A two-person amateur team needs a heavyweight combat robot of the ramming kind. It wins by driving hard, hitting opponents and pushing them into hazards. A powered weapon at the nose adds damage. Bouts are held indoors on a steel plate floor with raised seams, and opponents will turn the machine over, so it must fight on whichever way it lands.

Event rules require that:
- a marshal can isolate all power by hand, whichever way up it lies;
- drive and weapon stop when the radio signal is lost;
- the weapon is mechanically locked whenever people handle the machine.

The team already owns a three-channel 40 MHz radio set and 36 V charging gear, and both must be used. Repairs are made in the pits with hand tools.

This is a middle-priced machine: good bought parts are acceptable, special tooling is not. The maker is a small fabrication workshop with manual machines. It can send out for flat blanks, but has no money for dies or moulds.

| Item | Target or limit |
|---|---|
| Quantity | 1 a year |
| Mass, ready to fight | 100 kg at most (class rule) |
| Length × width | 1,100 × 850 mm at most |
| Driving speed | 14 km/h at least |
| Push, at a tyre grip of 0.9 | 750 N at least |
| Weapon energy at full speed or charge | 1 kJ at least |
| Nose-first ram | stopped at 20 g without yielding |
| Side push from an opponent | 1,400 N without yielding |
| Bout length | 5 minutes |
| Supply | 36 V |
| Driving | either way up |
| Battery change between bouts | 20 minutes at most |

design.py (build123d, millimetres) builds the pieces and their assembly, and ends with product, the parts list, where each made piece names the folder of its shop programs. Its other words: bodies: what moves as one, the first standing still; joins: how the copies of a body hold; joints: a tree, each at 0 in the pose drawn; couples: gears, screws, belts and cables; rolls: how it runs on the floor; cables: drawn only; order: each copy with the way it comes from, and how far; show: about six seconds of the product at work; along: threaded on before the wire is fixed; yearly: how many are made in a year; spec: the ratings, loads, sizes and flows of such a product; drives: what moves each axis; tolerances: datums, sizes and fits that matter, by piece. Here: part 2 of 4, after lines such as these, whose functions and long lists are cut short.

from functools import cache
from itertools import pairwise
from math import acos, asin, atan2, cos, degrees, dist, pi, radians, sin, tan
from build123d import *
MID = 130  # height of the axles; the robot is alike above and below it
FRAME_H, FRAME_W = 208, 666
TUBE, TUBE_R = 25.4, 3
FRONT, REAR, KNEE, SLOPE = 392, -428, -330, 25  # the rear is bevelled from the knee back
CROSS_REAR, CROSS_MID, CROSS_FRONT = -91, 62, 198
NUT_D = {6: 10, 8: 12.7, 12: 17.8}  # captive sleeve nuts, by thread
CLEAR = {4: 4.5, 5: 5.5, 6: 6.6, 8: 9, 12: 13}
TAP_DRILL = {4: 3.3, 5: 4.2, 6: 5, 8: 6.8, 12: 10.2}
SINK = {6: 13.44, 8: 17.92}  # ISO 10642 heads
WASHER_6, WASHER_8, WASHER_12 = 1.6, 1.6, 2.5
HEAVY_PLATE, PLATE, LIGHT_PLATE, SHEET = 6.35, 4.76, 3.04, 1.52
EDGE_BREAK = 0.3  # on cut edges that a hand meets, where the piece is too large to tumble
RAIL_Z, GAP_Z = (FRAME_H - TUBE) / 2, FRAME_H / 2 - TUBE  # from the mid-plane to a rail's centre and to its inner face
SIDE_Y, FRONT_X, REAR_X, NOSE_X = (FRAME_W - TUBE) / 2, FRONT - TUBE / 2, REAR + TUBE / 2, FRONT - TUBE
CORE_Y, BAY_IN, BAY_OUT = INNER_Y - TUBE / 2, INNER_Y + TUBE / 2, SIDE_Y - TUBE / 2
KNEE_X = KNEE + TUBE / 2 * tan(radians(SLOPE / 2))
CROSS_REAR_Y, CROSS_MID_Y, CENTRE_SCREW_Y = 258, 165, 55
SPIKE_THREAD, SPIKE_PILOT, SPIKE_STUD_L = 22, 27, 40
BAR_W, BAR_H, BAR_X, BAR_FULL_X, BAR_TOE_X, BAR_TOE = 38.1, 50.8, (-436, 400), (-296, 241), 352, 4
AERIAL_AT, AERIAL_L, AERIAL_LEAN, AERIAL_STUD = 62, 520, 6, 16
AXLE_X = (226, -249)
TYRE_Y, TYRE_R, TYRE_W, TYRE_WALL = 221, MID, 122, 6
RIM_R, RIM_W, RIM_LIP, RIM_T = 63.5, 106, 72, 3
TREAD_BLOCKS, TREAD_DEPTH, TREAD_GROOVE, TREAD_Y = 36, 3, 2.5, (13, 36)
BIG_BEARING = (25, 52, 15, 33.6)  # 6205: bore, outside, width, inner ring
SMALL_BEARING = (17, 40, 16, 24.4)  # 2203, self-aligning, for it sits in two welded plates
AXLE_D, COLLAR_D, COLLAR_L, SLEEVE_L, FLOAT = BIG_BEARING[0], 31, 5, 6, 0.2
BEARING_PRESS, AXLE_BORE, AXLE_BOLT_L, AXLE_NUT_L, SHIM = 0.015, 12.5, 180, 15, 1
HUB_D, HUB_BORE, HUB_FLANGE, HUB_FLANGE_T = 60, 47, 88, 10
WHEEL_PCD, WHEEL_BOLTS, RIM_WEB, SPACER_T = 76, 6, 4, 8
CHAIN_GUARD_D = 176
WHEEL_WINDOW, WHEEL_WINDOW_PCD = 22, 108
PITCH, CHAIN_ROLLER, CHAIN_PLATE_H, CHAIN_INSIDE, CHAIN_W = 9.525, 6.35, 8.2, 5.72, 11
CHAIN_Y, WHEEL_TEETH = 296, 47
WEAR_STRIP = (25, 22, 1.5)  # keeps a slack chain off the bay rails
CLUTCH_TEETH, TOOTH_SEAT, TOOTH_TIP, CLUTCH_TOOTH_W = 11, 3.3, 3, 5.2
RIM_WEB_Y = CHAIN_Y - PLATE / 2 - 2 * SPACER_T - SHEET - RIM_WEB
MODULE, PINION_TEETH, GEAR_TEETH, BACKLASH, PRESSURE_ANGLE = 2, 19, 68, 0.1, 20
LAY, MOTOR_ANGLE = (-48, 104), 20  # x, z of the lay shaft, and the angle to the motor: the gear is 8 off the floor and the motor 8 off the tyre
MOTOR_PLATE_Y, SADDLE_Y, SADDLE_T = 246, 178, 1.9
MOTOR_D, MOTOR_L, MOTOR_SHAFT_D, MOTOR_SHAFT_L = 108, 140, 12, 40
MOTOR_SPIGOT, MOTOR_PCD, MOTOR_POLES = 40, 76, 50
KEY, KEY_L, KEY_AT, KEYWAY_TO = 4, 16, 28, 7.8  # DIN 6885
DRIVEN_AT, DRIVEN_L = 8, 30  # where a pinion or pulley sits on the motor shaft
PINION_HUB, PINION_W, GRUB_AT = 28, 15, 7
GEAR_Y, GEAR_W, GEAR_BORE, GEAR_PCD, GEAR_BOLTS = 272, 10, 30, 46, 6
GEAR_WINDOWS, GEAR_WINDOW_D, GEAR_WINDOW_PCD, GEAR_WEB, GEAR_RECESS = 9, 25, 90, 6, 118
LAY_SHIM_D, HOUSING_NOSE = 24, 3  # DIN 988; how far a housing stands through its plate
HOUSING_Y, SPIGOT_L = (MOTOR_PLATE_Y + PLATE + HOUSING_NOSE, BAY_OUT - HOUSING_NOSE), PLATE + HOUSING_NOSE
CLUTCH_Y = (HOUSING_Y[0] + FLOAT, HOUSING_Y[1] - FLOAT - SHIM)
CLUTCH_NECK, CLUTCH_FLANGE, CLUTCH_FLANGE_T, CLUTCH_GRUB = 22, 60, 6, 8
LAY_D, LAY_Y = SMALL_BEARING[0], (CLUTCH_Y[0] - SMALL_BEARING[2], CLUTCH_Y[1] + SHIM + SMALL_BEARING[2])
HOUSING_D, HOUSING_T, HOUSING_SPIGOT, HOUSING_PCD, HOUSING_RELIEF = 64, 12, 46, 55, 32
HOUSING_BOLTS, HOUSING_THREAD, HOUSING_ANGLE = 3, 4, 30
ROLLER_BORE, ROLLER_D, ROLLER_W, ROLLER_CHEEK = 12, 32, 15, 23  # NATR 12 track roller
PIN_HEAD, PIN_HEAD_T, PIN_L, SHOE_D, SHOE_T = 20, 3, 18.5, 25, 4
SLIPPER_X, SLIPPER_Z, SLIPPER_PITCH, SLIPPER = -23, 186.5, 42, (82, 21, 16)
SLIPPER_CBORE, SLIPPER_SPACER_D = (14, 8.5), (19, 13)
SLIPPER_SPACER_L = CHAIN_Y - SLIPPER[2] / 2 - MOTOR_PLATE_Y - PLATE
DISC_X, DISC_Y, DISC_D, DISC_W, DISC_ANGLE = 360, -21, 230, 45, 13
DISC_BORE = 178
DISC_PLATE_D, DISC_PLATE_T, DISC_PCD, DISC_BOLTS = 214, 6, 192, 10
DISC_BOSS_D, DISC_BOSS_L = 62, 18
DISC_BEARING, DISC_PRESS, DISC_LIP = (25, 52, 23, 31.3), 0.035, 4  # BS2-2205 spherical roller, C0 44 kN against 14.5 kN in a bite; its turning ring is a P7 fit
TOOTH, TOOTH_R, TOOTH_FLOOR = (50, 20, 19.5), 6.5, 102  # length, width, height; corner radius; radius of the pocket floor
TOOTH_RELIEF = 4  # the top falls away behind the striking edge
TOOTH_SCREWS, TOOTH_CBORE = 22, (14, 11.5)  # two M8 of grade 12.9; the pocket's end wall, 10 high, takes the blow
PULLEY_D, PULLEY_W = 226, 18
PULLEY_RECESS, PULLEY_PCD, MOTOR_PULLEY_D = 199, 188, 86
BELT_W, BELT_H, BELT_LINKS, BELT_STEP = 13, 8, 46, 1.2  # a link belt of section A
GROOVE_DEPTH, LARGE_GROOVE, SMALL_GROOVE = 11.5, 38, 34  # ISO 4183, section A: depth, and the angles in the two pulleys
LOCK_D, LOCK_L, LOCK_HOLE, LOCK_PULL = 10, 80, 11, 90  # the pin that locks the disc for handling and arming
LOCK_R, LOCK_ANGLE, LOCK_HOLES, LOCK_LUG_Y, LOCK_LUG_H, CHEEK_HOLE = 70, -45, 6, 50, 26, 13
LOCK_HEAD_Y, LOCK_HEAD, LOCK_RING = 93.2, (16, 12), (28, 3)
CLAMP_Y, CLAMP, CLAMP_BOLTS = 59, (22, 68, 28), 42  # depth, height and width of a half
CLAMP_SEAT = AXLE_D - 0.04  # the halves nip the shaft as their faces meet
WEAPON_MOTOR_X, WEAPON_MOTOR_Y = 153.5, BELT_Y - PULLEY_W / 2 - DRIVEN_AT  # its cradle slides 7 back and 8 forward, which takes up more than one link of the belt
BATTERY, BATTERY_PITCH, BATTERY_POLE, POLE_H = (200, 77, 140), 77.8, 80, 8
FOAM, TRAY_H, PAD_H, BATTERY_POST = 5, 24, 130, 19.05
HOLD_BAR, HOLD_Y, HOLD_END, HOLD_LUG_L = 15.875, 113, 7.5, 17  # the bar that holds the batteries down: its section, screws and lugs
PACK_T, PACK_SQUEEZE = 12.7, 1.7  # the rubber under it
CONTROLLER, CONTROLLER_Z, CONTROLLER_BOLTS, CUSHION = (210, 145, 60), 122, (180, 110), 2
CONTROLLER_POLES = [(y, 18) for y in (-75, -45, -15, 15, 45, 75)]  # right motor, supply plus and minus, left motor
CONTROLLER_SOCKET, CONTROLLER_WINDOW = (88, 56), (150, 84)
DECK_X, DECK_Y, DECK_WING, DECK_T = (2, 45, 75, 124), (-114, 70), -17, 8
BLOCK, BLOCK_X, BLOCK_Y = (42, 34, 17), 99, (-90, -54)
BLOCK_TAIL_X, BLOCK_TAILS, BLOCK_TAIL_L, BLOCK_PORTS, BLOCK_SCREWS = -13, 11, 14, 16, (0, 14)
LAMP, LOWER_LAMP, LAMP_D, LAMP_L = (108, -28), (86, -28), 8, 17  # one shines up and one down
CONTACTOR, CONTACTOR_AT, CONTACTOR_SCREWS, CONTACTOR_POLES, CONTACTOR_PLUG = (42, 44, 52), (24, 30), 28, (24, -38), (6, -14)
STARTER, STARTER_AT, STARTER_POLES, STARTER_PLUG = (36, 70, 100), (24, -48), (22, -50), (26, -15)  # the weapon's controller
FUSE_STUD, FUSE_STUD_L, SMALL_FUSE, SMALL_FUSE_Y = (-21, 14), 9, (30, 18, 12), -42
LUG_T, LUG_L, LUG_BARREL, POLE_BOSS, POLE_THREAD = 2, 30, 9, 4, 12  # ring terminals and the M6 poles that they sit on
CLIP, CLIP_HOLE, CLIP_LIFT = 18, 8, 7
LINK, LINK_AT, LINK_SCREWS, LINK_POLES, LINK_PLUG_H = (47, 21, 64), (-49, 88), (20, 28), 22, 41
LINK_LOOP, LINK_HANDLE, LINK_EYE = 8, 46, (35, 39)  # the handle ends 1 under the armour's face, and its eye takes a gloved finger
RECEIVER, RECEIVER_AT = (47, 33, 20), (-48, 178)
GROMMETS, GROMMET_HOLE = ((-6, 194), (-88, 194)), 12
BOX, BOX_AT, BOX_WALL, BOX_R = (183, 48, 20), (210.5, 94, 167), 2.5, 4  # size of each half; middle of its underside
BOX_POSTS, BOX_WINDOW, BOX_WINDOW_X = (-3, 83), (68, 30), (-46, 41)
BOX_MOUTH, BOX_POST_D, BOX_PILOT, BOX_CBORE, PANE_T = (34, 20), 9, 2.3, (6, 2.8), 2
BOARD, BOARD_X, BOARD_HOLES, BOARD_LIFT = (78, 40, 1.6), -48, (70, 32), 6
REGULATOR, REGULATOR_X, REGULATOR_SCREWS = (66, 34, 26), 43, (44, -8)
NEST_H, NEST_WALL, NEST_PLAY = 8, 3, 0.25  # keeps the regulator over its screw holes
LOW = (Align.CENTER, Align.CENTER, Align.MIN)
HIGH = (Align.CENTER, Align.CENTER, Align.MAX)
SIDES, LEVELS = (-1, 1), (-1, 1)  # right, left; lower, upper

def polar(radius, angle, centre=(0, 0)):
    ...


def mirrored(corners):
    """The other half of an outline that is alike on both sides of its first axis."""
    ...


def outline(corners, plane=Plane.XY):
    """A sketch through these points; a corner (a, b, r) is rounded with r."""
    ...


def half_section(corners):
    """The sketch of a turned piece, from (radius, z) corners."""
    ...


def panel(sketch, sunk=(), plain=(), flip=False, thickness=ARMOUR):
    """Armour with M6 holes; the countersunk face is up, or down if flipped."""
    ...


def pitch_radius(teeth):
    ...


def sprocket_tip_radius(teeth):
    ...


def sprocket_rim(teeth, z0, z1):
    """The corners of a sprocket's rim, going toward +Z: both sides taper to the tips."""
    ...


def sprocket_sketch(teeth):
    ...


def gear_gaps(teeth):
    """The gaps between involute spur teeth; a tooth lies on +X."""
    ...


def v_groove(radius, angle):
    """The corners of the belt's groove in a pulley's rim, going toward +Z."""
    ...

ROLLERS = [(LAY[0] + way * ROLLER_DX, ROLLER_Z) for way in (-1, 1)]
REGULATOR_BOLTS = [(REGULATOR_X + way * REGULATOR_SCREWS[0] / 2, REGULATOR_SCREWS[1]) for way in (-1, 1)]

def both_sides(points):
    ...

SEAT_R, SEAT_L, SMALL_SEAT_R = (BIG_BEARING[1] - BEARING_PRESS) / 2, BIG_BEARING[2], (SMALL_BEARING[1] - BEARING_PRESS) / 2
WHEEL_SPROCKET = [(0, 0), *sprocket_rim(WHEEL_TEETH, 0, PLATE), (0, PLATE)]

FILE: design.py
def wheel_disc(sketch, thickness):
    """A flat ring on the hub, with the bolt circle and round windows between the bolts."""
    with BuildPart() as part:
        extrude(sketch, amount=thickness)
        Hole(HUB_D / 2 + 0.2)
        with PolarLocations(WHEEL_PCD / 2, WHEEL_BOLTS):
            Hole(CLEAR[6] / 2)
        with PolarLocations(WHEEL_WINDOW_PCD / 2, 2 * WHEEL_BOLTS, start_angle=90 / WHEEL_BOLTS):
            Hole(WHEEL_WINDOW / 2)
    return part.part


def make_wheel_sprocket():
    with BuildPart() as part:
        add(wheel_disc(sprocket_sketch(WHEEL_TEETH), PLATE))
        revolve(half_section(WHEEL_SPROCKET), Axis.Z, mode=Mode.INTERSECT)
    return part.part


def make_chain_guard():
    with BuildSketch() as sketch:
        Circle(CHAIN_GUARD_D / 2)
    return wheel_disc(sketch.sketch, SHEET)


def make_rim():
    half, web = RIM_W / 2, RIM_WEB_Y - TYRE_Y
    with BuildPart() as part:
        revolve(half_section([
            (RIM_R - RIM_T, -half - RIM_T, 1), (RIM_LIP, -half - RIM_T, 1), (RIM_LIP, -half), (RIM_R, -half), (RIM_R, half), (RIM_LIP, half),
            (RIM_LIP, web + RIM_WEB + 1, 0.5), (RIM_R - RIM_T, web + RIM_WEB + 1), (RIM_R - RIM_T, web + RIM_WEB), (HUB_D / 2 + 0.1, web + RIM_WEB, 0.5),
            (HUB_D / 2 + 0.1, web, 0.5), (RIM_R - RIM_T, web)]), Axis.Z)
        with PolarLocations(WHEEL_PCD / 2, WHEEL_BOLTS):
            Hole(CLEAR[6] / 2)
        with Locations((RIM_R - RIM_T - 6, 0, -half + 16)):  # valve
            Cylinder(4, 14, rotation=(0, 90, 0))
    return part.part


def make_tyre():
    bead, half, shoulder = RIM_W / 2, TYRE_W / 2, TYRE_R - 4
    outside = [(RIM_R, bead), (RIM_LIP + 1, bead), (88, half, 20), (shoulder, half, 17), (TYRE_R, 12, 100)]
    inside = [(RIM_R, bead - 9), (RIM_LIP + 3, bead - 8), (90, half - TYRE_WALL, 15), (shoulder - TYRE_WALL - 1, half - TYRE_WALL, 12), (TYRE_R - TYRE_WALL - 1, 12, 90)]
    floor = TYRE_R - TREAD_DEPTH
    with BuildPart() as part:
        revolve(outline(outside + mirrored(outside) + mirrored(inside)[::-1] + inside[::-1], Plane.XZ), Axis.Z)
        for z in (way * y for y in TREAD_Y for way in SIDES):
            depth = floor - 1.5 * (abs(z) > TREAD_Y[0])
            revolve(half_section([(depth, z - TREAD_GROOVE / 2), (TYRE_R + 1, z - TREAD_GROOVE / 2), (TYRE_R + 1, z + TREAD_GROOVE / 2), (depth, z + TREAD_GROOVE / 2)]), Axis.Z, mode=Mode.SUBTRACT)
        cuts = []
        with PolarLocations(TYRE_R + 0.5, TREAD_BLOCKS, start_angle=180 / TREAD_BLOCKS):
            cuts += Box(2 * TREAD_DEPTH, TREAD_GROOVE, 2 * TREAD_Y[0] - 1, mode=Mode.PRIVATE).solids()
        with Locations(*[(0, 0, way * sum(TREAD_Y) / 2) for way in SIDES]), PolarLocations(TYRE_R - 0.5, TREAD_BLOCKS):
            cuts += Box(2 * TREAD_DEPTH, TREAD_GROOVE, TREAD_Y[1] - TREAD_Y[0] - 1, mode=Mode.PRIVATE).solids()
        for way in SIDES:  # shoulder sipes
            with Locations((0, 0, way * (TREAD_Y[1] + 14))), PolarLocations(TYRE_R - 2, 2 * TREAD_BLOCKS, start_angle=90 / TREAD_BLOCKS):
                cuts += Box(10, TREAD_GROOVE, 28, rotation=(0, -way * 20, 0), mode=Mode.PRIVATE).solids()
        add(cuts, mode=Mode.SUBTRACT)
    return part.part


# ---------------------------------------------------------------- gears and chain; z runs outward
PINION_R, GEAR_R = MODULE * (PINION_TEETH / 2 + 1), MODULE * (GEAR_TEETH / 2 + 1)
PINION = [
    (MOTOR_SHAFT_D / 2, 0, 0.5), (PINION_HUB / 2, 0, 0.5), (PINION_HUB / 2, DRIVEN_L - PINION_W), (PINION_R, DRIVEN_L - PINION_W),
    (PINION_R, DRIVEN_L), (MOTOR_SHAFT_D / 2, DRIVEN_L, 0.5)]
GEAR = [(GEAR_BORE / 2, GEAR_W - GEAR_WEB, 0.8), (GEAR_RECESS / 2, GEAR_W - GEAR_WEB), (GEAR_RECESS / 2, 0, 0.5), (GEAR_R, 0), (GEAR_R, GEAR_W), (GEAR_BORE / 2, GEAR_W, 0.8)]
CLUTCH_L, CLUTCH_FLANGE_Z = CLUTCH_Y[1] - CLUTCH_Y[0], GEAR_Y + GEAR_W - CLUTCH_Y[0]
CLUTCH_TEETH_Z = (CHAIN_Y - CLUTCH_Y[0] - CLUTCH_TOOTH_W / 2, CHAIN_Y - CLUTCH_Y[0] + CLUTCH_TOOTH_W / 2)
CLUTCH_R, SPIGOT_R = sprocket_tip_radius(CLUTCH_TEETH), GEAR_BORE / 2 - 0.02
CLUTCH = [
    (LAY_D / 2 + 0.01, 0, 0.5), (CLUTCH_NECK / 2, 0), (CLUTCH_NECK / 2, 2), (SPIGOT_R, 2, 0.8), (SPIGOT_R, CLUTCH_FLANGE_Z),
    (CLUTCH_FLANGE / 2, CLUTCH_FLANGE_Z), (CLUTCH_FLANGE / 2, CLUTCH_FLANGE_Z + CLUTCH_FLANGE_T), (CLUTCH_NECK / 2, CLUTCH_FLANGE_Z + CLUTCH_FLANGE_T),
    (CLUTCH_NECK / 2, CLUTCH_TEETH_Z[0]), *sprocket_rim(CLUTCH_TEETH, *CLUTCH_TEETH_Z), (CLUTCH_NECK / 2, CLUTCH_TEETH_Z[1]),
    (CLUTCH_NECK / 2, CLUTCH_L), (LAY_D / 2 + 0.01, CLUTCH_L, 0.5)]
LAY_SHAFT = [(0, 0), (LAY_D / 2, 0, 0.8), (LAY_D / 2, LAY_Y[1] - LAY_Y[0], 0.8), (0, LAY_Y[1] - LAY_Y[0])]
HOUSING = [
    (SMALL_SEAT_R, 0, 0.5), (HOUSING_SPIGOT / 2, 0, 0.5), (HOUSING_SPIGOT / 2, SPIGOT_L), (HOUSING_D / 2, SPIGOT_L, 0.5), (HOUSING_D / 2, SPIGOT_L + HOUSING_T, 0.5),
    (LAY_D / 2 - 2, SPIGOT_L + HOUSING_T), (LAY_D / 2 - 2, SMALL_BEARING[2] + 1), (HOUSING_RELIEF / 2, SMALL_BEARING[2] + 1), (HOUSING_RELIEF / 2, SMALL_BEARING[2]), (SMALL_SEAT_R, SMALL_BEARING[2])]
PIN_D = ROLLER_BORE - 0.02
ROLLER_SHOE = [(ROLLER_BORE / 2 + 0.05, 0, 0.5), (SHOE_D / 2, 0, 0.3), (SHOE_D / 2, SHOE_T, 0.3), (ROLLER_BORE / 2 + 0.05, SHOE_T, 0.5)]
ROLLER_PIN = [(0, -PIN_HEAD_T), (PIN_HEAD / 2, -PIN_HEAD_T, 0.5), (PIN_HEAD / 2, 0), (PIN_D / 2, 0), (PIN_D / 2, PIN_L, 0.5), (0, PIN_L)]
SLIPPER_SPACER = [
    (CLEAR[8] / 2, 0), (SLIPPER_SPACER_D[1] / 2, 0), (SLIPPER_SPACER_D[1] / 2, SLIPPER_SPACER_L - 18), (SLIPPER_SPACER_D[0] / 2, SLIPPER_SPACER_L - 8),
    (SLIPPER_SPACER_D[0] / 2, SLIPPER_SPACER_L, 0.5), (CLEAR[8] / 2, SLIPPER_SPACER_L)]
MOTOR_PULLEY = [
    (MOTOR_SHAFT_D / 2, 0, 0.5), (MOTOR_PULLEY_D / 2, 0, 0.3), *v_groove(MOTOR_PULLEY_D / 2, SMALL_GROOVE), (MOTOR_PULLEY_D / 2, PULLEY_W, 0.3),
    (PINION_HUB / 2, PULLEY_W), (PINION_HUB / 2, DRIVEN_L, 0.5), (MOTOR_SHAFT_D / 2, DRIVEN_L, 0.5)]


def keyed(blank, grub_z):
    """Adds the keyway on +X and the M6 grub screw on +Y."""
    with BuildPart() as part:
        add(blank)
        Box(KEYWAY_TO, KEY, DRIVEN_L, align=(Align.MIN, Align.CENTER, Align.MIN), mode=Mode.SUBTRACT)
        with Locations(Location((0, 0, grub_z), (-90, 0, 0))):
            Cylinder(6 / 2, PINION_HUB, align=LOW, mode=Mode.SUBTRACT)
    return part.part


def make_pinion():
    with BuildPart() as part:
        revolve(half_section(PINION), Axis.Z)
        add([Solid.extrude(gap, (0, 0, DRIVEN_L)) for gap in gear_gaps(PINION_TEETH)], mode=Mode.SUBTRACT)
    return keyed(part.part, GRUB_AT)


def make_gear():
    with BuildPart() as part:
        revolve(half_section(GEAR), Axis.Z)
        with PolarLocations(GEAR_PCD / 2, GEAR_BOLTS):
            Hole(CLEAR[6] / 2)
        with PolarLocations(GEAR_WINDOW_PCD / 2, GEAR_WINDOWS, start_angle=180 / GEAR_WINDOWS):
            Hole(GEAR_WINDOW_D / 2)
        add([Solid.extrude(gap, (0, 0, GEAR_W)) for gap in gear_gaps(GEAR_TEETH)], mode=Mode.SUBTRACT)
    return part.part


def make_clutch_sprocket():
    with BuildPart() as part:
        revolve(half_section(CLUTCH), Axis.Z)
        with BuildSketch(Plane.XY.offset(CLUTCH_TEETH_Z[0])):
            Circle(CLUTCH_R + 1)
            add(sprocket_sketch(CLUTCH_TEETH), mode=Mode.SUBTRACT)
        extrude(amount=CLUTCH_TOOTH_W, mode=Mode.SUBTRACT)
        with PolarLocations(GEAR_PCD / 2, GEAR_BOLTS):
            Hole(6 / 2)
        with Locations(Location((0, 0, CLUTCH_GRUB), (-90, 0, 0))):
            Cylinder(6 / 2, GEAR_BORE, align=LOW, mode=Mode.SUBTRACT)
    return part.part


def make_lay_shaft():
    with BuildPart() as part:
        revolve(half_section(LAY_SHAFT), Axis.Z)
    return part.part


def make_bearing_housing():
    with BuildPart() as part:
        revolve(half_section(HOUSING), Axis.Z)
        with PolarLocations(HOUSING_PCD / 2, HOUSING_BOLTS):
            Hole(CLEAR[HOUSING_THREAD] / 2)
    return part.part


def make_roller_shoe():
    """Spans the slot; the screw pulls pin, track roller and shoe tight to the plate."""
    with BuildPart() as part:
        revolve(half_section(ROLLER_SHOE), Axis.Z)
    return part.part


def make_roller_pin():
    with BuildPart() as part:
        revolve(half_section(ROLLER_PIN), Axis.Z)
        Hole(8 / 2)
    return part.part


def slipper_sketch():
    x, z = SLIPPER[0] / 2, SLIPPER[1] / 2
    return outline([(-x, -z, 3), (x, -z, 3), (x, z - 5, 3), (x - 14, z, 20), (-x + 14, z, 20), (-x, z - 5, 3)])


def make_chain_slipper():
    with BuildPart() as part:
        extrude(slipper_sketch(), amount=SLIPPER[2])
        with Locations((0, 0, SLIPPER[2])), GridLocations(SLIPPER_PITCH, 0, 2, 1):
            CounterBoreHole(CLEAR[8] / 2, SLIPPER_CBORE[0] / 2, SLIPPER_CBORE[1])
    return part.part


def make_slipper_spacer():
    with BuildPart() as part:
        revolve(half_section(SLIPPER_SPACER), Axis.Z)
    return part.part


# The chain's wheels, anticlockwise as seen from the right: centre, and the radius of the pins' path (negative where it bends back).
CHAIN_WHEELS = [
    ((AXLE_X[0], MID), pitch_radius(WHEEL_TEETH)), ((AXLE_X[1], MID), pitch_radius(WHEEL_TEETH)), (ROLLERS[0], (ROLLER_D + CHAIN_PLATE_H) / 2),
    (LAY, -pitch_radius(CLUTCH_TEETH)), (ROLLERS[1], (ROLLER_D + CHAIN_PLATE_H) / 2)]


@cache
def chain_pins():
    """The (x, z) of every pin, one pitch apart all round the chain."""
    pairs = list(pairwise(CHAIN_WHEELS + CHAIN_WHEELS[:1]))
    normals = [degrees(atan2(b[1] - a[1], b[0] - a[0]) - asin((rb - ra) / dist(a, b))) - 90 for (a, ra), (b, rb) in pairs]
    runs = []
    for k, ((a, ra), (b, rb)) in enumerate(pairs):
        start, end = Vector(polar(ra, normals[k], a)), Vector(polar(rb, normals[k], b))
        wrap = (normals[(k + 1) % len(pairs)] - normals[k]) % 360 - 360 * (rb < 0)
        runs.append(((end - start).length / PITCH, lambda t, start=start, end=end: tuple(start + (end - start) * t)[:2]))
        runs.append((radians(wrap) / (2 * asin(PITCH / 2 / rb)), lambda t, k=k, b=b, rb=rb, wrap=wrap: polar(rb, normals[k] + wrap * t, b)))
    length = sum(links for links, _ in runs)
    count, pins, done = 2 * round(length / 2), [], 0
    for links, point in runs:
        while len(pins) * length / count < done + links - 1e-6:
            pins.append(point((len(pins) * length / count - done) / links))
        done += links
    return pins


def sprocket_angle(centre):
    """Turns a roller seat to the pin in the middle of the wrap."""
    radius = abs(dict(CHAIN_WHEELS)[centre])
    seated = [pin for pin in chain_pins() if abs(dist(pin, centre) - radius) < 0.001]
    x, z = seated[len(seated) // 2]
    return degrees(atan2(z - centre[1], x - centre[0]))


def make_chain():
    """Waisted side plates and rollers; inner and outer plates are drawn as one"""
    pins = [Vector(x, z - MID) for x, z in chain_pins()]
    normals = [(after - before).normalized().rotate(Axis.Z, -90) for before, after in zip(pins[-1:] + pins, pins[1:] + pins[:1])]
    edges = []
    for way in (1, -1):
        waists = [(a + b) / 2 + (b - a).normalized().rotate(Axis.Z, -90) * (way * CHAIN_PLATE_H / 3) for a, b in pairwise(pins[-1:] + pins + pins[:1])]
        edges.append(Wire([Edge.make_three_point_arc(before, pin + normal * (way * CHAIN_PLATE_H / 2), after) for pin, normal, (before, after) in zip(pins, normals, pairwise(waists))]))
    plates = Face(edges[0], edges[1:])
    with BuildPart() as part:
        with Locations(*pins):
            Cylinder(CHAIN_ROLLER / 2, CHAIN_INSIDE)
        add([Solid.extrude(Pos(0, 0, z) * plates, (0, 0, (CHAIN_W - CHAIN_INSIDE) / 2)) for z in (-CHAIN_W / 2, CHAIN_INSIDE / 2)], clean=False)
    return part.part


# ---------------------------------------------------------------- weapon; z runs to the left
RECESS_R, LIP_R, DISC_SEAT_R, DISC_SEAT_L = DISC_PLATE_D / 2, HUB_BORE / 2 - 1, (DISC_BEARING[1] - DISC_PRESS) / 2, DISC_BEARING[2]
PLATE_HUB_Z, PULLEY_HUB_Z = DISC_SEAT_L + DISC_LIP - DISC_BOSS_L, -DISC_SEAT_L - DISC_LIP  # their bosses' ends inside the disc
DISC_RING = [
    (RECESS_R, 0, 0.5), (DISC_D / 2, 0, 1), (DISC_D / 2, DISC_W, 1), (RECESS_R, DISC_W, 0.5), (RECESS_R, DISC_W - DISC_PLATE_T),
    (DISC_BORE / 2, DISC_W - DISC_PLATE_T), (DISC_BORE / 2, DISC_PLATE_T), (RECESS_R, DISC_PLATE_T)]
DISC_PLATE = [
    (DISC_SEAT_R, -DISC_BOSS_L, 0.5), (DISC_BOSS_D / 2, -DISC_BOSS_L, 0.5), (DISC_BOSS_D / 2, 0), (RECESS_R - 0.04, 0, EDGE_BREAK), (RECESS_R - 0.04, DISC_PLATE_T, 0.8),
    (DISC_BOSS_D / 2, DISC_PLATE_T), (DISC_BOSS_D / 2, PLATE_HUB_Z, 0.5), (LIP_R, PLATE_HUB_Z), (LIP_R, DISC_SEAT_L - DISC_BOSS_L), (DISC_SEAT_R, DISC_SEAT_L - DISC_BOSS_L)]
DISC_PULLEY = [
    (LIP_R, PULLEY_HUB_Z), (DISC_BOSS_D / 2, PULLEY_HUB_Z, 0.5), (DISC_BOSS_D / 2, -DISC_PLATE_T), (RECESS_R - 0.04, -DISC_PLATE_T, 0.8), (RECESS_R - 0.04, 0.3),
    (PULLEY_D / 2, 0.3), *v_groove(PULLEY_D / 2, LARGE_GROOVE), (PULLEY_D / 2, PULLEY_W, 0.3), (PULLEY_RECESS / 2, PULLEY_W, 0.3), (PULLEY_RECESS / 2, 0.3),
    (DISC_SEAT_R, 0.3, 0.5), (DISC_SEAT_R, -DISC_SEAT_L), (LIP_R, -DISC_SEAT_L)]
SHAFT_END, CLAMP_FACE = CLAMP_Y + CLAMP[2] / 2, CLAMP_Y - CLAMP[2] / 2
DISC_SHAFT = [
    (AXLE_BORE / 2, -SHAFT_END, 1), (AXLE_D / 2, -SHAFT_END, 1), (AXLE_D / 2, DISC_Y + DISC_W + FLOAT), (COLLAR_D / 2, DISC_Y + DISC_W + FLOAT, 0.5),
    (COLLAR_D / 2, CLAMP_FACE - FLOAT, 0.5), (AXLE_D / 2, CLAMP_FACE - FLOAT), (AXLE_D / 2, SHAFT_END, 1), (AXLE_BORE / 2, SHAFT_END, 1)]
DISC_THREAD, DISC_PILOT, TOOTH_THREAD = 13, 16.5, 17
PULLEY_BOLTS = [polar(PULLEY_PCD / 2, (k + 0.5) * 360 / DISC_BOLTS) for k in range(DISC_BOLTS)]  # between the plate's screws
LOCK_SEATS = [polar(LOCK_R, DISC_ANGLE - LOCK_ANGLE + 360 / LOCK_HOLES * k) for k in range(LOCK_HOLES)]
TOOTH_SEATS = [Plane((way * TOOTH_FLOOR, 0, DISC_W / 2), x_dir=(0, way, 0), z_dir=(way, 0, 0)) for way in (1, -1)]


def tooth_pocket():
    with BuildSketch() as sketch:
        RectangleRounded(TOOTH[0] + FLOAT, TOOTH[1] + FLOAT, TOOTH_R + FLOAT / 2)
    return sketch.sketch


def make_disc_ring():
    with BuildPart() as part:
        revolve(half_section(DISC_RING), Axis.Z)
        with Locations(Location((0, 0, DISC_PLATE_T), (180, 0, 0))), PolarLocations(DISC_PCD / 2, DISC_BOLTS):
            CounterBoreHole(TAP_DRILL[8] / 2, 8 / 2, DISC_THREAD, DISC_PILOT)
        with Locations(*[(x, y, DISC_W - DISC_PLATE_T) for x, y in PULLEY_BOLTS]):
            CounterBoreHole(TAP_DRILL[6] / 2, 6 / 2, DISC_THREAD, DISC_PILOT)
        with BuildSketch(*TOOTH_SEATS):
            add(tooth_pocket())
        extrude(amount=TOOTH[2], mode=Mode.SUBTRACT)
        with Locations(*TOOTH_SEATS), GridLocations(TOOTH_SCREWS, 0, 2, 1):
            Hole(8 / 2, depth=TOOTH_THREAD)
    return part.part


def make_disc_tooth():
    with BuildPart() as part:
        with BuildSketch():
            RectangleRounded(*TOOTH[:2], TOOTH_R)
        extrude(amount=TOOTH[2])
        with Locations((0, 0, TOOTH[2])), GridLocations(TOOTH_SCREWS, 0, 2, 1):
            CounterBoreHole(CLEAR[8] / 2, TOOTH_CBORE[0] / 2, TOOTH_CBORE[1])
        split(bisect_by=Plane((-TOOTH[0] / 2, 0, TOOTH[2])).rotated((0, TOOTH_RELIEF, 0)), keep=Keep.BOTTOM)
    return part.part


def make_disc_plate():
    with BuildPart() as part:
        revolve(half_section(DISC_PLATE), Axis.Z)
        with Locations(Rot(180, 0, 0)), PolarLocations(DISC_PCD / 2, DISC_BOLTS):
            CounterSinkHole(CLEAR[8] / 2, SINK[8] / 2, depth=DISC_PLATE_T, counter_sink_angle=90)
    return part.part


def make_disc_pulley():
    with BuildPart() as part:
        revolve(half_section(DISC_PULLEY), Axis.Z)
        for places, diameter in ((PULLEY_BOLTS, CLEAR[6]), (LOCK_SEATS, LOCK_HOLE)):
            with Locations(*places):
                Hole(diameter / 2)
    return part.part


def make_disc_shaft():
    with BuildPart() as part:
        revolve(half_section(DISC_SHAFT), Axis.Z)
    return part.part


def clamp_sketch(seat=CLAMP_SEAT):
    depth, half = CLAMP[0], CLAMP[1] / 2
    with BuildSketch() as sketch:
        add(outline([(0, -half, 1), (depth, -half, 4), (depth, half, 4), (0, half, 1)]))
        Circle(seat / 2, mode=Mode.SUBTRACT)
    return sketch.sketch


def make_shaft_clamp():
    with BuildPart() as part:
        extrude(clamp_sketch(), amount=CLAMP[2] / 2, both=True)
        with Locations(Plane.YZ), GridLocations(CLAMP_BOLTS, 0, 2, 1):
            Hole(CLEAR[12] / 2)
    return part.part


def make_motor_pulley():
    with BuildPart() as part:
        revolve(half_section(MOTOR_PULLEY), Axis.Z)
    return keyed(part.part, DRIVEN_L - GRUB_AT)


def make_belt():
    """Its origin is on the motor's axis."""
    centres, small, large = DISC_X - WEAPON_MOTOR_X, MOTOR_PULLEY_D / 2, PULLEY_D / 2
    angle, foot = 90 + degrees(asin((large - small) / centres)), BELT_W / 2 - BELT_H * tan(radians(LARGE_GROOVE / 2))
    with BuildPart() as part:
        with BuildLine() as back:
            ThreePointArc(polar(small, angle), (-small, 0), polar(small, -angle))
            Line(polar(small, -angle), polar(large, -angle, (centres, 0)))
            ThreePointArc(polar(large, -angle, (centres, 0)), (centres + large, 0), polar(large, angle, (centres, 0)))
            Line(polar(large, angle, (centres, 0)), polar(small, angle))
        section = outline([(small, -BELT_W / 2), (small, BELT_W / 2), (small - BELT_H, foot), (small - BELT_H, -foot)], Plane.XZ.rotated((0, 0, angle)))
        sweep(section, back.wire(), is_frenet=False)
        with Locations(*[Plane(back.wire() @ ((k + 0.5) / BELT_LINKS), x_dir=back.wire() % ((k + 0.5) / BELT_LINKS)) for k in range(BELT_LINKS)]):  # where one link laps the next
            Box(2 * BELT_STEP, 2 * BELT_STEP, 2 * BELT_W, mode=Mode.SUBTRACT)
    return part.part


# ---------------------------------------------------------------- made pieces of the electrics
CONTROLLER_SCREWS = both_sides([(way * CONTROLLER_BOLTS[0] / 2, CONTROLLER_BOLTS[1] / 2) for way in SIDES])
DECK_BOLTS = [(CROSS_MID, side * CENTRE_SCREW_Y) for side in SIDES]

BLOCK_BOLTS = [(BLOCK_X + x, y) for y in BLOCK_Y for x in BLOCK_SCREWS]
CONTACTOR_BOLTS = [(x, y + way * CONTACTOR_SCREWS / 2) for x, y in (CONTACTOR_AT, STARTER_AT) for way in SIDES]
BOARD_BOLTS = both_sides([(way * BOARD_HOLES[0] / 2, BOARD_HOLES[1] / 2) for way in SIDES])


def make_controller_plate():
    with BuildPart() as part:
        with BuildSketch():
            RectangleRounded(CONTROLLER[0], FRAME_H - 4, 8)
            with GridLocations(2 * CENTRE_SCREW_Y, 2 * RAIL_Z, 2, 2):
                Circle(CLEAR[6] / 2, mode=Mode.SUBTRACT)
            with Locations(*[(x, y + CONTROLLER_Z - MID) for x, y in CONTROLLER_SCREWS]):
                Circle(CLEAR[6] / 2, mode=Mode.SUBTRACT)
            with Locations((0, CONTROLLER_Z - MID)):
                RectangleRounded(*CONTROLLER_WINDOW, 15, mode=Mode.SUBTRACT)
        extrude(amount=LIGHT_PLATE)
    return part.part


def make_controller_cushion():
    with BuildPart() as part:
        with BuildSketch():
            RectangleRounded(2 * CENTRE_SCREW_Y + 40, 19, 3)
            with GridLocations(2 * CENTRE_SCREW_Y, 0, 2, 1):
                Circle(CLEAR[6] / 2, mode=Mode.SUBTRACT)
        extrude(amount=CUSHION)
    return part.part


def make_deck():
    """Carries the weapon's contactor and controller below it, and the terminal blocks above"""
    (x0, x1, x2, x3), (y0, y1) = DECK_X, DECK_Y
    holes = [(*at, diameter) for places, diameter in ((DECK_BOLTS, CLEAR[6]), (CONTACTOR_BOLTS, CLEAR[4]), (BLOCK_BOLTS, 4), ([LAMP, LOWER_LAMP], CLEAR[LAMP_D])) for at in places]
    with BuildSketch() as sketch:
        add(outline([(x0, -y1, 5), (x1, -y1, 5), (x1, y0, 5), (x3, y0, 5), (x3, DECK_WING, 5), (x2, DECK_WING, 5), (x2, y1, 5), (x0, y1, 5)]))
        with Locations((BLOCK_X + BLOCK_TAIL_X, sum(BLOCK_Y) / 2)):  # for the blocks' tails
            SlotCenterToCenter(BLOCK_Y[1] - BLOCK_Y[0] + 2 * BLOCK_TAILS, BLOCK_TAILS, rotation=90, mode=Mode.SUBTRACT)
    return panel(sketch.sketch, plain=holes, thickness=DECK_T)


def foam_pad(length, width):
    with BuildPart() as part:
        with BuildSketch():
            RectangleRounded(length, width, 2)
        extrude(amount=FOAM)
    return part.part


def make_floor_pad():
    return foam_pad(BATTERY[0], 2 * (CORE_Y - FOAM))


def make_end_pad():
    return foam_pad(2 * (CORE_Y - FOAM), PAD_H)


def make_side_pad():
    return foam_pad(BATTERY[0], PAD_H)


def make_top_packing():
    """Drawn at its free thickness: the hold-down bar squeezes it on to the batteries."""
    with BuildPart() as part:
        with BuildSketch():
            RectangleRounded(2 * (CORE_Y - HOLD_LUG_L - 2), HOLD_BAR, 2)
        extrude(amount=PACK_T)
    return part.part


HOLD_BOLTS = [(way * HOLD_Y, 0) for way in SIDES]


def make_hold_down_bar():
    """Bolted across all three batteries, it carries their 3.4 kN in a landing upside down"""
    with BuildPart() as part:
        Box(2 * (HOLD_Y + HOLD_END), HOLD_BAR, HOLD_BAR)
        with Locations(*HOLD_BOLTS):
            Hole(CLEAR[6] / 2)
    return part.part


def box_half(post_hole, depth):
    """Half of the radio box, open upward, with its screw posts and half of the cable mouth."""
    length, width, height = BOX
    with BuildPart() as part:
        with BuildSketch():
            RectangleRounded(length, width, BOX_R)
        extrude(amount=height)
        with BuildSketch(Plane.XY.offset(BOX_WALL)):
            RectangleRounded(length - 2 * BOX_WALL, width - 2 * BOX_WALL, BOX_R - BOX_WALL)
        extrude(amount=height, mode=Mode.SUBTRACT)
        with Locations(*[(x, 0, 0) for x in BOX_POSTS]):
            Cylinder(BOX_POST_D / 2, height, align=LOW)
            Box(BOX_WALL, width - BOX_WALL, height - BOX_MOUTH[1] / 2, align=LOW)  # ribs from wall to wall
        with Locations(*[(x, 0, height) for x in BOX_POSTS]):
            Hole(post_hole / 2, depth=depth)
        with Locations((-length / 2, 0, height)):
            Box(4 * BOX_WALL, *BOX_MOUTH, mode=Mode.SUBTRACT)
    return part.part


def make_radio_box():
    with BuildPart() as part:
        add(box_half(3.4, BOX[2]))
        with Locations(*[(x, 0, 0) for x in BOX_POSTS]):  # the heads of the lid's screws lie sunk
            Cylinder(BOX_CBORE[0] / 2, BOX_CBORE[1], align=LOW, mode=Mode.SUBTRACT)
        with Locations(*[(BOARD_X + x, y, BOX_WALL) for x, y in BOARD_BOLTS]):
            Cylinder(3.5, BOARD_LIFT, align=LOW)
        with Locations(*[(BOARD_X + x, y, 0) for x, y in BOARD_BOLTS]):
            Hole(BOX_PILOT / 2, depth=BOX_WALL + BOARD_LIFT)
        with BuildSketch(Plane.XY.offset(BOX_WALL)):
            with Locations((REGULATOR_X, 0)):
                Rectangle(REGULATOR[0] + 2 * NEST_WALL, BOX[1] - BOX_WALL)
                RectangleRounded(REGULATOR[0] + 2 * NEST_PLAY, REGULATOR[1] + 2 * NEST_PLAY, 2, mode=Mode.SUBTRACT)
        extrude(amount=NEST_H)
        with Locations(*REGULATOR_BOLTS):
            Hole(CLEAR[4] / 2, depth=BOX_WALL)
    return part.part


def make_radio_lid():
    with BuildPart() as part:
        add(box_half(BOX_PILOT, 14))
        with BuildSketch():
            with Locations(*[(x, 0) for x in BOX_WINDOW_X]):
                RectangleRounded(*BOX_WINDOW, 2)
        extrude(amount=BOX_WALL, mode=Mode.SUBTRACT)
    return part.part


def make_radio_window():
    with BuildPart() as part:
        with BuildSketch():
            RectangleRounded(BOX_WINDOW[0] + 5, BOX_WINDOW[1] + 10, 2)
        extrude(amount=PANE_T)
    return part.part


def make_failsafe_board():
    with BuildPart() as part:
        with BuildSketch():
            Rectangle(*BOARD[:2])
            with Locations(*BOARD_BOLTS):
                Circle(3.2 / 2, mode=Mode.SUBTRACT)
        extrude(amount=BOARD[2])
    return part.part


# ---------------------------------------------------------------- bought units
ARMATURE_D, ARMATURE_Z = 74, (-92, -22)


def make_motor():
    """The can with its magnets and end bells; its mounting face is at z = 0."""
    r, bore, pin = MOTOR_D / 2, ARMATURE_D / 2 + 0.6, MOTOR_SHAFT_D / 2 + 0.05
    with BuildPart() as part:
        revolve(half_section([
            (pin, 3), (pin, -12), (bore, -12), (bore, -MOTOR_L + 10), (pin, -MOTOR_L + 10), (pin, -MOTOR_L + 2), (0, -MOTOR_L + 2), (0, -MOTOR_L - 4), (16, -MOTOR_L - 4, 2), (16, -MOTOR_L),
            (r, -MOTOR_L, 4), (r, -MOTOR_L + 30), (r - 1, -MOTOR_L + 30), (r - 1, -MOTOR_L + 32), (r, -MOTOR_L + 32), (r, -20), (r - 1, -20), (r - 1, -18), (r, -18),
            (r, 0, 2), (MOTOR_SPIGOT / 2, 0), (MOTOR_SPIGOT / 2, 3, 0.5)]), Axis.Z)
        with GridLocations(0, MOTOR_PCD, 1, 2):
            Cylinder(6 / 2, 11.5, align=HIGH, mode=Mode.SUBTRACT)
        with Locations((0, 0, -MOTOR_L)):
            with PolarLocations(39, 4, start_angle=45):  # vents
                Cylinder(7, 6, align=LOW, mode=Mode.SUBTRACT)
            with GridLocations(MOTOR_POLES, 0, 2, 1):  # M6 terminals
                Cylinder(7, POLE_BOSS, align=HIGH)
        with Locations((0, 0, -MOTOR_L - POLE_BOSS)), GridLocations(MOTOR_POLES, 0, 2, 1):
            Cylinder(6 / 2, POLE_THREAD, align=LOW, mode=Mode.SUBTRACT)
        with Locations((0, 0, -MOTOR_L + 17)), PolarLocations(r, 4, start_angle=45):  # brush windows
            Cylinder(8, 10, rotation=(0, 90, 0), mode=Mode.SUBTRACT)
    return part.part


def make_motor_armature():
    r, (z0, z1) = MOTOR_SHAFT_D / 2, ARMATURE_Z
    with BuildPart() as part:
        revolve(half_section([
            (0, -MOTOR_L + 2.2), (r, -MOTOR_L + 2.2), (r, -MOTOR_L + 10.2), (18, -MOTOR_L + 10.2), (18, z0 - 12), (30, z0 - 12), (30, z0), (ARMATURE_D / 2, z0),
            (ARMATURE_D / 2, z1), (30, z1), (30, -12.2), (r, -12.2), (r, MOTOR_SHAFT_L, 0.5), (0, MOTOR_SHAFT_L)]), Axis.Z)
        with Locations((r - 2.5, 0, KEY_AT)):
            Box(KEY, KEY, KEY_L, align=(Align.MIN, Align.CENTER, Align.CENTER), mode=Mode.SUBTRACT)
    return part.part


def make_key():
    with BuildPart() as part:
        Box(KEY, KEY, KEY_L, align=(Align.MIN, Align.CENTER, Align.CENTER))
    return part.part


def bearing_ring(bearing, inner):
    bore, outside, width, shoulder = bearing
    r0, r1 = (bore / 2, shoulder / 2) if inner else (shoulder / 2 + 0.05, outside / 2)
    with BuildPart() as part:
        revolve(half_section([(r0, 0, 0.5), (r1, 0), (r1, width), (r0, width, 0.5)] if inner else [(r0, 0), (r1, 0, 0.5), (r1, width, 0.5), (r0, width)]), Axis.Z)
    return part.part


def aligning_ring(bearing, inner):
    """The rings of a self-aligning bearing part along its spherical raceway; the rolling elements count to the inner one"""
    bore, outside, width, shoulder = bearing
    raceway = dist((0, 0), (shoulder / 2, width / 2))
    with BuildPart() as part:
        revolve(half_section([(bore / 2, 0, 0.5), (outside / 2, 0, 0.5), (outside / 2, width, 0.5), (bore / 2, width, 0.5)]), Axis.Z)
        with Locations((0, 0, width / 2)):
            Sphere(raceway + (0 if inner else 0.05), mode=Mode.INTERSECT if inner else Mode.SUBTRACT)
    return part.part


def make_big_bearing_inner():
    return bearing_ring(BIG_BEARING, True)


def make_big_bearing_outer():
    return bearing_ring(BIG_BEARING, False)


def make_small_bearing_inner():
    return aligning_ring(SMALL_BEARING, True)


def make_small_bearing_outer():
    return aligning_ring(SMALL_BEARING, False)


def make_disc_bearing_inner():
    return aligning_ring(DISC_BEARING, True)


def make_disc_bearing_outer():
    return aligning_ring(DISC_BEARING, False)


def make_wear_strip():
    with BuildPart() as part:
        Box(*WEAR_STRIP, align=LOW)
    return part.part


def make_lock_pin():
    """Its origin is under its head; the balls at its tip, which catch behind the pulley's web, are left out"""
    (head_d, head_l), (ring_d, wire) = LOCK_HEAD, LOCK_RING
    with BuildPart() as part:
        revolve(half_section([(0, -LOCK_L), (LOCK_D / 2, -LOCK_L, 1), (LOCK_D / 2, 0), (head_d / 2, 0), (head_d / 2, head_l, 1), (0, head_l)]), Axis.Z)
        with Locations((0, 0, head_l / 2 + ring_d / 2)):
            Torus(ring_d / 2, wire / 2, rotation=(0, 90, 0))
    return part.part


def make_roller_race():
    """The inner ring and cheeks of a track roller; its needles are left out"""
    bore, cheek, track = ROLLER_BORE / 2, ROLLER_CHEEK / 2, ROLLER_CHEEK / 2 - 2.5
    with BuildPart() as part:
        revolve(half_section([(bore, 0, 0.3), (cheek, 0), (cheek, 2), (track, 2), (track, ROLLER_W - 2), (cheek, ROLLER_W - 2), (cheek, ROLLER_W), (bore, ROLLER_W, 0.3)]), Axis.Z)
    return part.part


def make_chain_roller():
    cheek, track, far = ROLLER_CHEEK / 2 + 0.05, ROLLER_CHEEK / 2 - 2.45, ROLLER_W - 0.5
    with BuildPart() as part:
        revolve(half_section([
            (cheek, 0.5), (ROLLER_D / 2, 0.5, 0.6), (ROLLER_D / 2, far, 0.6), (cheek, far), (cheek, ROLLER_W - 2.1), (track, ROLLER_W - 2.1), (track, 2.1), (cheek, 2.1)]), Axis.Z)
    return part.part


def make_battery():
    with BuildPart() as part:
        Box(*BATTERY, align=LOW)
        fillet(part.edges().filter_by(Axis.Z), 4)
        with Locations((0, 0, BATTERY[2])), GridLocations(2 * BATTERY_POLE, 0, 2, 1):
            Cylinder(9, POLE_H, align=LOW)
        with Locations((0, 0, BATTERY[2] + POLE_H)), GridLocations(2 * BATTERY_POLE, 0, 2, 1):
            Hole(6 / 2, depth=POLE_THREAD)
    return part.part


def make_fuse():
    """A terminal fuse: its strap is bolted to a pole, and the cable to its stud."""
    with BuildPart() as part:
        with Locations((0, -10, 0)):
            Box(20, 42, 2, align=LOW)
        with Locations((0, FUSE_STUD[0], 0)):
            Box(20, 20, FUSE_STUD[1], align=LOW)
            Cylinder(3, FUSE_STUD[1] + FUSE_STUD_L, align=LOW)
        Hole(CLEAR[6] / 2)
    return part.part


def make_small_fuse():
    """A blade fuse in a holder, with a cap."""
    length, width, depth = SMALL_FUSE
    with BuildPart() as part:
        Box(length, width, depth - 3, align=LOW)
        Box(length - 10, width - 4, depth, align=LOW)  # cap
        fillet(part.edges().filter_by(Axis.Z), 1.5)
    return part.part


def make_controller():
    length, width, height = CONTROLLER
    with BuildPart() as part:
        Box(length, width, height - POLE_H, align=LOW)
        fillet(part.edges().filter_by(Axis.Z), 8)
        with Locations(*[(0, way * width / 2, z) for way in SIDES for z in (6, 12, 18)]):  # fins
            Box(length, 8, 3, mode=Mode.SUBTRACT)
        with Locations(*[(y, z, height - POLE_H) for y, z in CONTROLLER_POLES]):  # M6 terminals
            Cylinder(7, POLE_H, align=LOW)
        with Locations(*[(y, z, height) for y, z in CONTROLLER_POLES]):
            Hole(6 / 2, depth=POLE_THREAD)
        with Locations((*CONTROLLER_SOCKET, height - POLE_H)):  # keyed signal plug
            Box(16, 10, POLE_H, align=LOW)
        with Locations(*CONTROLLER_SCREWS):
            Cylinder(6 / 2, 12, align=LOW, mode=Mode.SUBTRACT)
    return part.part


def make_contactor():
    with BuildPart() as part:
        Box(*CONTACTOR, align=HIGH)
        fillet(part.edges().filter_by(Axis.Z), 4)
        with Locations(Location((CONTACTOR[0] / 2, 0, CONTACTOR_POLES[1]), (0, 90, 0))), GridLocations(0, CONTACTOR_POLES[0], 1, 2):
            Cylinder(7, POLE_BOSS, align=LOW)
        with Locations(Location((CONTACTOR[0] / 2 + POLE_BOSS, 0, CONTACTOR_POLES[1]), (0, 90, 0))), GridLocations(0, CONTACTOR_POLES[0], 1, 2):
            Hole(6 / 2, depth=POLE_THREAD)
        with Locations((0, CONTACTOR[1] / 2, CONTACTOR_PLUG[1])):  # keyed coil plug
            Box(14, 2 * CONTACTOR_PLUG[0], 7)
        with GridLocations(0, CONTACTOR_SCREWS, 1, 2):
            Cylinder(4 / 2, 9, align=HIGH, mode=Mode.SUBTRACT)
    return part.part


def make_weapon_controller():
    """Hangs from its top face, like the contactor."""
    depth, width, high = STARTER
    with BuildPart() as part:
        Box(*STARTER, align=HIGH)
        fillet(part.edges().filter_by(Axis.Z), 4)
        with Locations((-depth / 2, 0, -high / 2)), GridLocations(0, 8, 1, 7):  # fins
            Box(12, 4, high, mode=Mode.SUBTRACT)
        with Locations(Location((depth / 2, 0, STARTER_POLES[1]), (0, 90, 0))), GridLocations(0, STARTER_POLES[0], 1, 3):
            Cylinder(7, POLE_BOSS, align=LOW)
        with Locations(Location((depth / 2 + POLE_BOSS, 0, STARTER_POLES[1]), (0, 90, 0))), GridLocations(0, STARTER_POLES[0], 1, 3):
            Hole(6 / 2, depth=POLE_THREAD)
        with Locations((depth / 2, *STARTER_PLUG)):  # keyed signal plug
            Box(2 * POLE_BOSS, 8, 7)
        with GridLocations(0, CONTACTOR_SCREWS, 1, 2):
            Cylinder(4 / 2, 9, align=HIGH, mode=Mode.SUBTRACT)
    return part.part


def make_terminal_block():
    with BuildPart() as part:
        Box(*BLOCK, align=LOW)
        fillet(part.edges().filter_by(Axis.X), 2)
        with Locations((0, 0, BLOCK[2])), GridLocations(0, 4, 1, 2), GridLocations(0, 20, 1, 2):  # ribs
            Box(BLOCK[0], 2, 3, mode=Mode.SUBTRACT)
        with Locations((BLOCK_TAIL_X, 0, 0)), GridLocations(0, BLOCK_TAILS, 1, 3):
            Cylinder(4.5, BLOCK_TAIL_L, align=HIGH)
        with Locations(Location((BLOCK[0] / 2, 0, BLOCK[2] / 2), (0, 90, 0))), GridLocations(0, BLOCK_PORTS, 1, 2):
            Cylinder(4.5, POLE_BOSS, align=LOW)
        with Locations(*[(x, 0) for x in BLOCK_SCREWS]):
            Hole(CLEAR[4] / 2)
    return part.part


def make_cable_lug():
    with BuildPart() as part:
        Cylinder(7, LUG_T, align=LOW)
        Box(LUG_L / 2, LUG_BARREL - 1, LUG_T, align=(Align.MIN, Align.CENTER, Align.MIN))
        with BuildSketch(Plane.YZ.offset(LUG_L)):
            with Locations((0, LUG_BARREL / 2 + 0.2)):
                Circle(LUG_BARREL / 2)
        extrude(amount=-0.6 * LUG_L)
        Hole(6.4 / 2)
    return part.part


def make_cable_clip():
    with BuildPart() as part:
        Box(CLIP, CLIP, 1.5, align=LOW)
        with BuildSketch(Plane.YZ):
            with Locations((0, CLIP_LIFT)):
                Circle(CLIP_LIFT - 1)
                Circle(CLIP_HOLE / 2, mode=Mode.SUBTRACT)
        extrude(amount=3, both=True)
    return part.part


def make_grommet():
    r = GROMMET_HOLE / 2
    with BuildPart() as part:
        revolve(half_section([(r - 2, -2), (r + 1, -2, 0.8), (r + 1, 0), (r, 0), (r, SADDLE_T), (r + 1, SADDLE_T), (r + 1, SADDLE_T + 2, 0.8), (r - 2, SADDLE_T + 2)]), Axis.Z)
    return part.part


def make_lamp():
    with BuildPart() as part:
        revolve(outline([(0, -LAMP_L), (LAMP_D / 2, -LAMP_L), (LAMP_D / 2, 0), (6, 0), (6, 3), (4.5, 3), (4.5, 10, 4), (0, 10)], Plane.XZ), Axis.Z)
    return part.part


def make_link_socket():
    width, depth, height = LINK
    with BuildPart() as part:
        Box(width, depth, height, align=LOW)
        fillet(part.edges().filter_by(Axis.Z), 3)
        with Locations((0, 0, height)):
            Box(width - 6, depth - 8, 20, align=HIGH, mode=Mode.SUBTRACT)
        with Locations(Location((0, 0, LINK_SCREWS[1]), (90, 0, 0))), GridLocations(LINK_SCREWS[0], 0, 2, 1):
            Hole(CLEAR[5] / 2)
    return part.part


def make_link_plug():
    width, depth, _ = LINK
    with BuildPart() as part:
        Box(width, depth, LINK_PLUG_H, align=LOW)
        fillet(part.edges().filter_by(Axis.Z), 3)
        Box(width - 6, depth - 8, 19, align=HIGH)
        with BuildSketch(Plane.XZ):  # the handle
            with Locations((0, LINK_PLUG_H + LINK_HANDLE)):
                RectangleRounded(width, LINK_HANDLE + 12, 10, align=(Align.CENTER, Align.MAX))
            with Locations((0, LINK_PLUG_H)):
                RectangleRounded(*LINK_EYE, 5, align=(Align.CENTER, Align.MIN), mode=Mode.SUBTRACT)
        extrude(amount=LINK_LOOP / 2 + 1, both=True)
        with BuildSketch(Plane.XY.offset(LINK_PLUG_H)):  # the loop of cable that joins its poles
            with Locations((-LINK_POLES / 2, 0)):
                Circle(LINK_LOOP / 2)
        revolve(axis=Axis((0, 0, LINK_PLUG_H), (0, 1, 0)), revolution_arc=180)
    return part.part


def make_receiver():
    with BuildPart() as part:
        Box(*RECEIVER, align=LOW)
        fillet(part.edges().filter_by(Axis.Z), 3)
    return part.part


def make_regulator():
    with BuildPart() as part:
        Box(*REGULATOR, align=LOW)
        fillet(part.edges().filter_by(Axis.Z), 3)
        with Locations(*[(x - REGULATOR_X, y) for x, y in REGULATOR_BOLTS]):
            Cylinder(4 / 2, 9, align=LOW, mode=Mode.SUBTRACT)
    return part.part


def make_aerial():
    """An M6 stud square to the slope, a ball joint, a coil spring and the whip."""
    upright = Plane((0, 0, 9)).rotated((0, SLOPE - AERIAL_LEAN, 0))
    with BuildPart() as whip:
        Cylinder(5, 12, align=LOW)
        with BuildLine() as coil:
            Helix(11, 44, 3.2, center=(0, 0, 9))
        with BuildSketch(Plane(coil.line @ 0, z_dir=coil.line % 0)):
            Circle(1.3)
        sweep(is_frenet=True)
        with Locations((0, 0, 50)):
            Cylinder(5, 8, align=LOW)
            Cylinder(1, AERIAL_L, align=LOW)
    with BuildPart() as part:
        Cylinder(3, AERIAL_STUD, align=HIGH)
        Cylinder(7, 5, align=LOW)
        with Locations(upright):
            Sphere(6)
        add(upright * whip.part)
    return part.part


# ---------------------------------------------------------------- standard fasteners; a screw's shank points to -Z
HEX_KEY = {"cap": {4: 3, 5: 4, 6: 5, 8: 6, 12: 10}, "low": {6: 4, 8: 5}}
HEX_FLATS = {5: 8, 6: 10, 8: 13, 12: 18}


def screw(d, length, head, key=0, socket_from=0):
    """head: the corners of its half section, from the shank outward and back to the axis."""
    with BuildPart() as part:
        revolve(half_section([(0, -length), (d / 2, -length, 0.1 * d), *head]), Axis.Z)
        if key:
            with BuildSketch(Plane.XY.offset(socket_from)):
                RegularPolygon(key / 2, 6, major_radius=False)
            extrude(amount=d, mode=Mode.SUBTRACT)
    return part.part


def cap_screw(d, length):
    r = {4: 7, 5: 8.5, 6: 10, 8: 13, 12: 18}[d] / 2
    return screw(d, length, [(d / 2, 0), (r, 0), (r, d, 0.08 * d), (0, d)], HEX_KEY["cap"][d], 0.45 * d)


def sunk_screw(d, length):
    return screw(d, length, [(d / 2, (d - SINK[d]) / 2), (SINK[d] / 2, 0), (0, 0)], HEX_KEY["low"][d], -0.44 * d)


def button_screw(d, length):
    r, high = 0.875 * d, 0.55 * d
    return screw(d, length, [(d / 2, 0), (r, 0), (r, 0.15 * high), (0.9 * r, 0.42 * high), (0.7 * r, 0.76 * high), (0.46 * r, high), (0, high)], HEX_KEY["low"][d], 0.4 * high)


def tapping_screw(length):
    with BuildPart() as part:
        revolve(half_section([(0, -length), (0.3, -length), (1.45, 2.3 - length), (1.45, 0), (2.75, 0), (2.75, 2.4, 1), (0, 2.4)]), Axis.Z)
        with Locations((0, 0, 2.4)), PolarLocations(0, 2, angular_range=180):
            Box(2.8, 0.6, 1.3, align=HIGH, mode=Mode.SUBTRACT)
    return part.part


def hexagon(d, height):
    flats = HEX_FLATS[d]
    with BuildPart() as part:
        with BuildSketch():
            RegularPolygon(flats / 2, 6, major_radius=False)
        extrude(amount=height)
        revolve(half_section([(0, 0), (flats / 2 - 0.1, 0), (0.6 * flats, 0.07 * flats), (0.6 * flats, height - 0.07 * flats), (flats / 2 - 0.1, height), (0, height)]), Axis.Z, mode=Mode.INTERSECT)
    return part.part


def hex_bolt(d, length):
    with BuildPart() as part:
        add(hexagon(d, {8: 5.3, 12: 7.5}[d]))
        add(screw(d, length, [(d / 2, 0), (0, 0)]))
    return part.part


def nut(d, locking=False):
    height = {5: 4.7, 6: 5.2, 8: 6.8}[d]
    with BuildPart() as part:
        add(hexagon(d, height))
        if locking:
            Cylinder(0.46 * HEX_FLATS[d], height + 0.3 * d, align=LOW)
        Hole(d / 2)
    return part.part


def ring(bore, outside, height, align=LOW):
    with BuildPart() as part:
        Cylinder(outside / 2, height, align=align)
        Hole(bore / 2)
    return part.part


def make_frame_nut():
    return ring(6, NUT_D[6], TUBE, Align.CENTER)


def make_post_nut():
    return ring(8, NUT_D[8], TUBE, Align.CENTER)


def make_heavy_nut():
    return ring(12, NUT_D[12], TUBE, Align.CENTER)


def make_axle_nut():
    return ring(12, NUT_D[12], AXLE_NUT_L, Align.CENTER)


def make_bar_nut():
    return ring(8, NUT_D[8], BAR_W, Align.CENTER)


def make_panel_screw():
    return sunk_screw(6, 16)


def make_foot_screw():
    """Short enough to clear the shelf's screw, which enters the same sleeve nut from below"""
    return sunk_screw(6, 30)


def make_foot_pin_screw():
    return sunk_screw(6, 16)


def make_lid_screw():
    return button_screw(6, 25)


def make_skin_screw():
    return button_screw(6, 16)


def make_bar_screw():
    return button_screw(8, 20)


def make_spike_stud():
    return screw(12, SPIKE_STUD_L, [(6, 0), (0, 0)])


def make_axle_bolt():
    return hex_bolt(12, AXLE_BOLT_L)


def make_clamp_bolt():
    return hex_bolt(12, 70)


def make_wheel_bolt():
    return cap_screw(6, 35)


def make_short_screw():
    return cap_screw(6, 12)


def make_mounting_screw():
    return cap_screw(6, 16)


def make_shelf_screw():
    return cap_screw(6, 55)


def make_housing_screw():
    return cap_screw(4, 16)


def make_hold_down_screw():
    return cap_screw(6, 25)


def make_link_screw():
    return cap_screw(5, 35)


def make_small_screw():
    return cap_screw(4, 12)


def make_block_screw():
    return cap_screw(4, 25)


def make_disc_screw():
    return sunk_screw(8, 16)


def make_tooth_screw():
    return cap_screw(8, 20)


def make_cradle_screw():
    return hex_bolt(8, 80)


def make_slipper_screw():
    return cap_screw(8, 70)


def make_grub_screw():
    return screw(6, 8, [(3, 0), (0, 0)], 3, -3.1)


def make_box_screw():
    return tapping_screw(30)


def make_board_screw():
    return tapping_screw(9.5)


def make_plain_nut():
    return nut(8)


def make_lock_nut_m8():
    return nut(8, True)


def make_lock_nut_m5():
    return nut(5, True)


def make_lock_nut_m6():
    return nut(6, True)


def make_stud_nut():
    return nut(6)


def make_axle_shim():
    return ring(13, 24, SHIM)


def make_lay_shim():
    return ring(LAY_D + 0.1, LAY_SHIM_D, SHIM)


def make_washer_m6():
    return ring(6.4, 12, WASHER_6)


def make_washer_m8():
    return ring(8.4, 16, WASHER_8)


def make_washer_m12():
    return ring(13, 24, WASHER_12)


# ---------------------------------------------------------------- where every copy stands
X, Y, Z = Vector(1, 0, 0), Vector(0, 1, 0), Vector(0, 0, 1)


def place(at, z_dir=Z, x_dir=None):
    return Plane(at, x_dir=x_dir or (Y if abs(z_dir.X) > 0.99 else X), z_dir=z_dir).location


def across(centre, y, side=1, angle=0):
    """On an axis across the robot, z outward on that side, x at this angle above forward."""
    return place((centre[0], side * y, centre[1]), side * Y, Vector(cos(radians(angle)), 0, sin(radians(angle))))


def upright(x, y, thickness, side=1):
    """A plate that is drawn in x and z and reaches outward from y."""
    return place((x, y + thickness if side > 0 else -y, MID), -Y)


def height(level, z=RAIL_Z):
    return MID + level * z


def on_slope(y, level, lift=0, along=0):
    """On the centre line of a slope rail, at the knee."""
    return place((KNEE_X, y, height(level)), level * Z) * Rot(0, -SLOPE, 0) * Pos(along, 0, lift)


def under(host, points, z=0, down=False):
    """Fasteners at points of a piece, with their heads toward its +Z, or its -Z if down."""
    return [host * Pos(x, y, z) * Rot(180 * down, 0, 0) for x, y, *_ in points]


def circle_of(pcd, count):
    return [polar(pcd / 2, 360 / count * k) for k in range(count)]


def strut_place(strut, level):
    y, angle = strut
    return place((NOSE_X, y, height(level)), Vector(polar(1, angle + 90)), Vector(polar(1, angle)))


WHEELS = [(side, (x, MID)) for side in SIDES for x in AXLE_X]
LAY_ANGLE = sprocket_angle(LAY)
PINION_ANGLE = MOTOR_ANGLE + 180 + 180 / PINION_TEETH + (MOTOR_ANGLE - LAY_ANGLE) % (360 / GEAR_TEETH) * GEAR_TEETH / PINION_TEETH
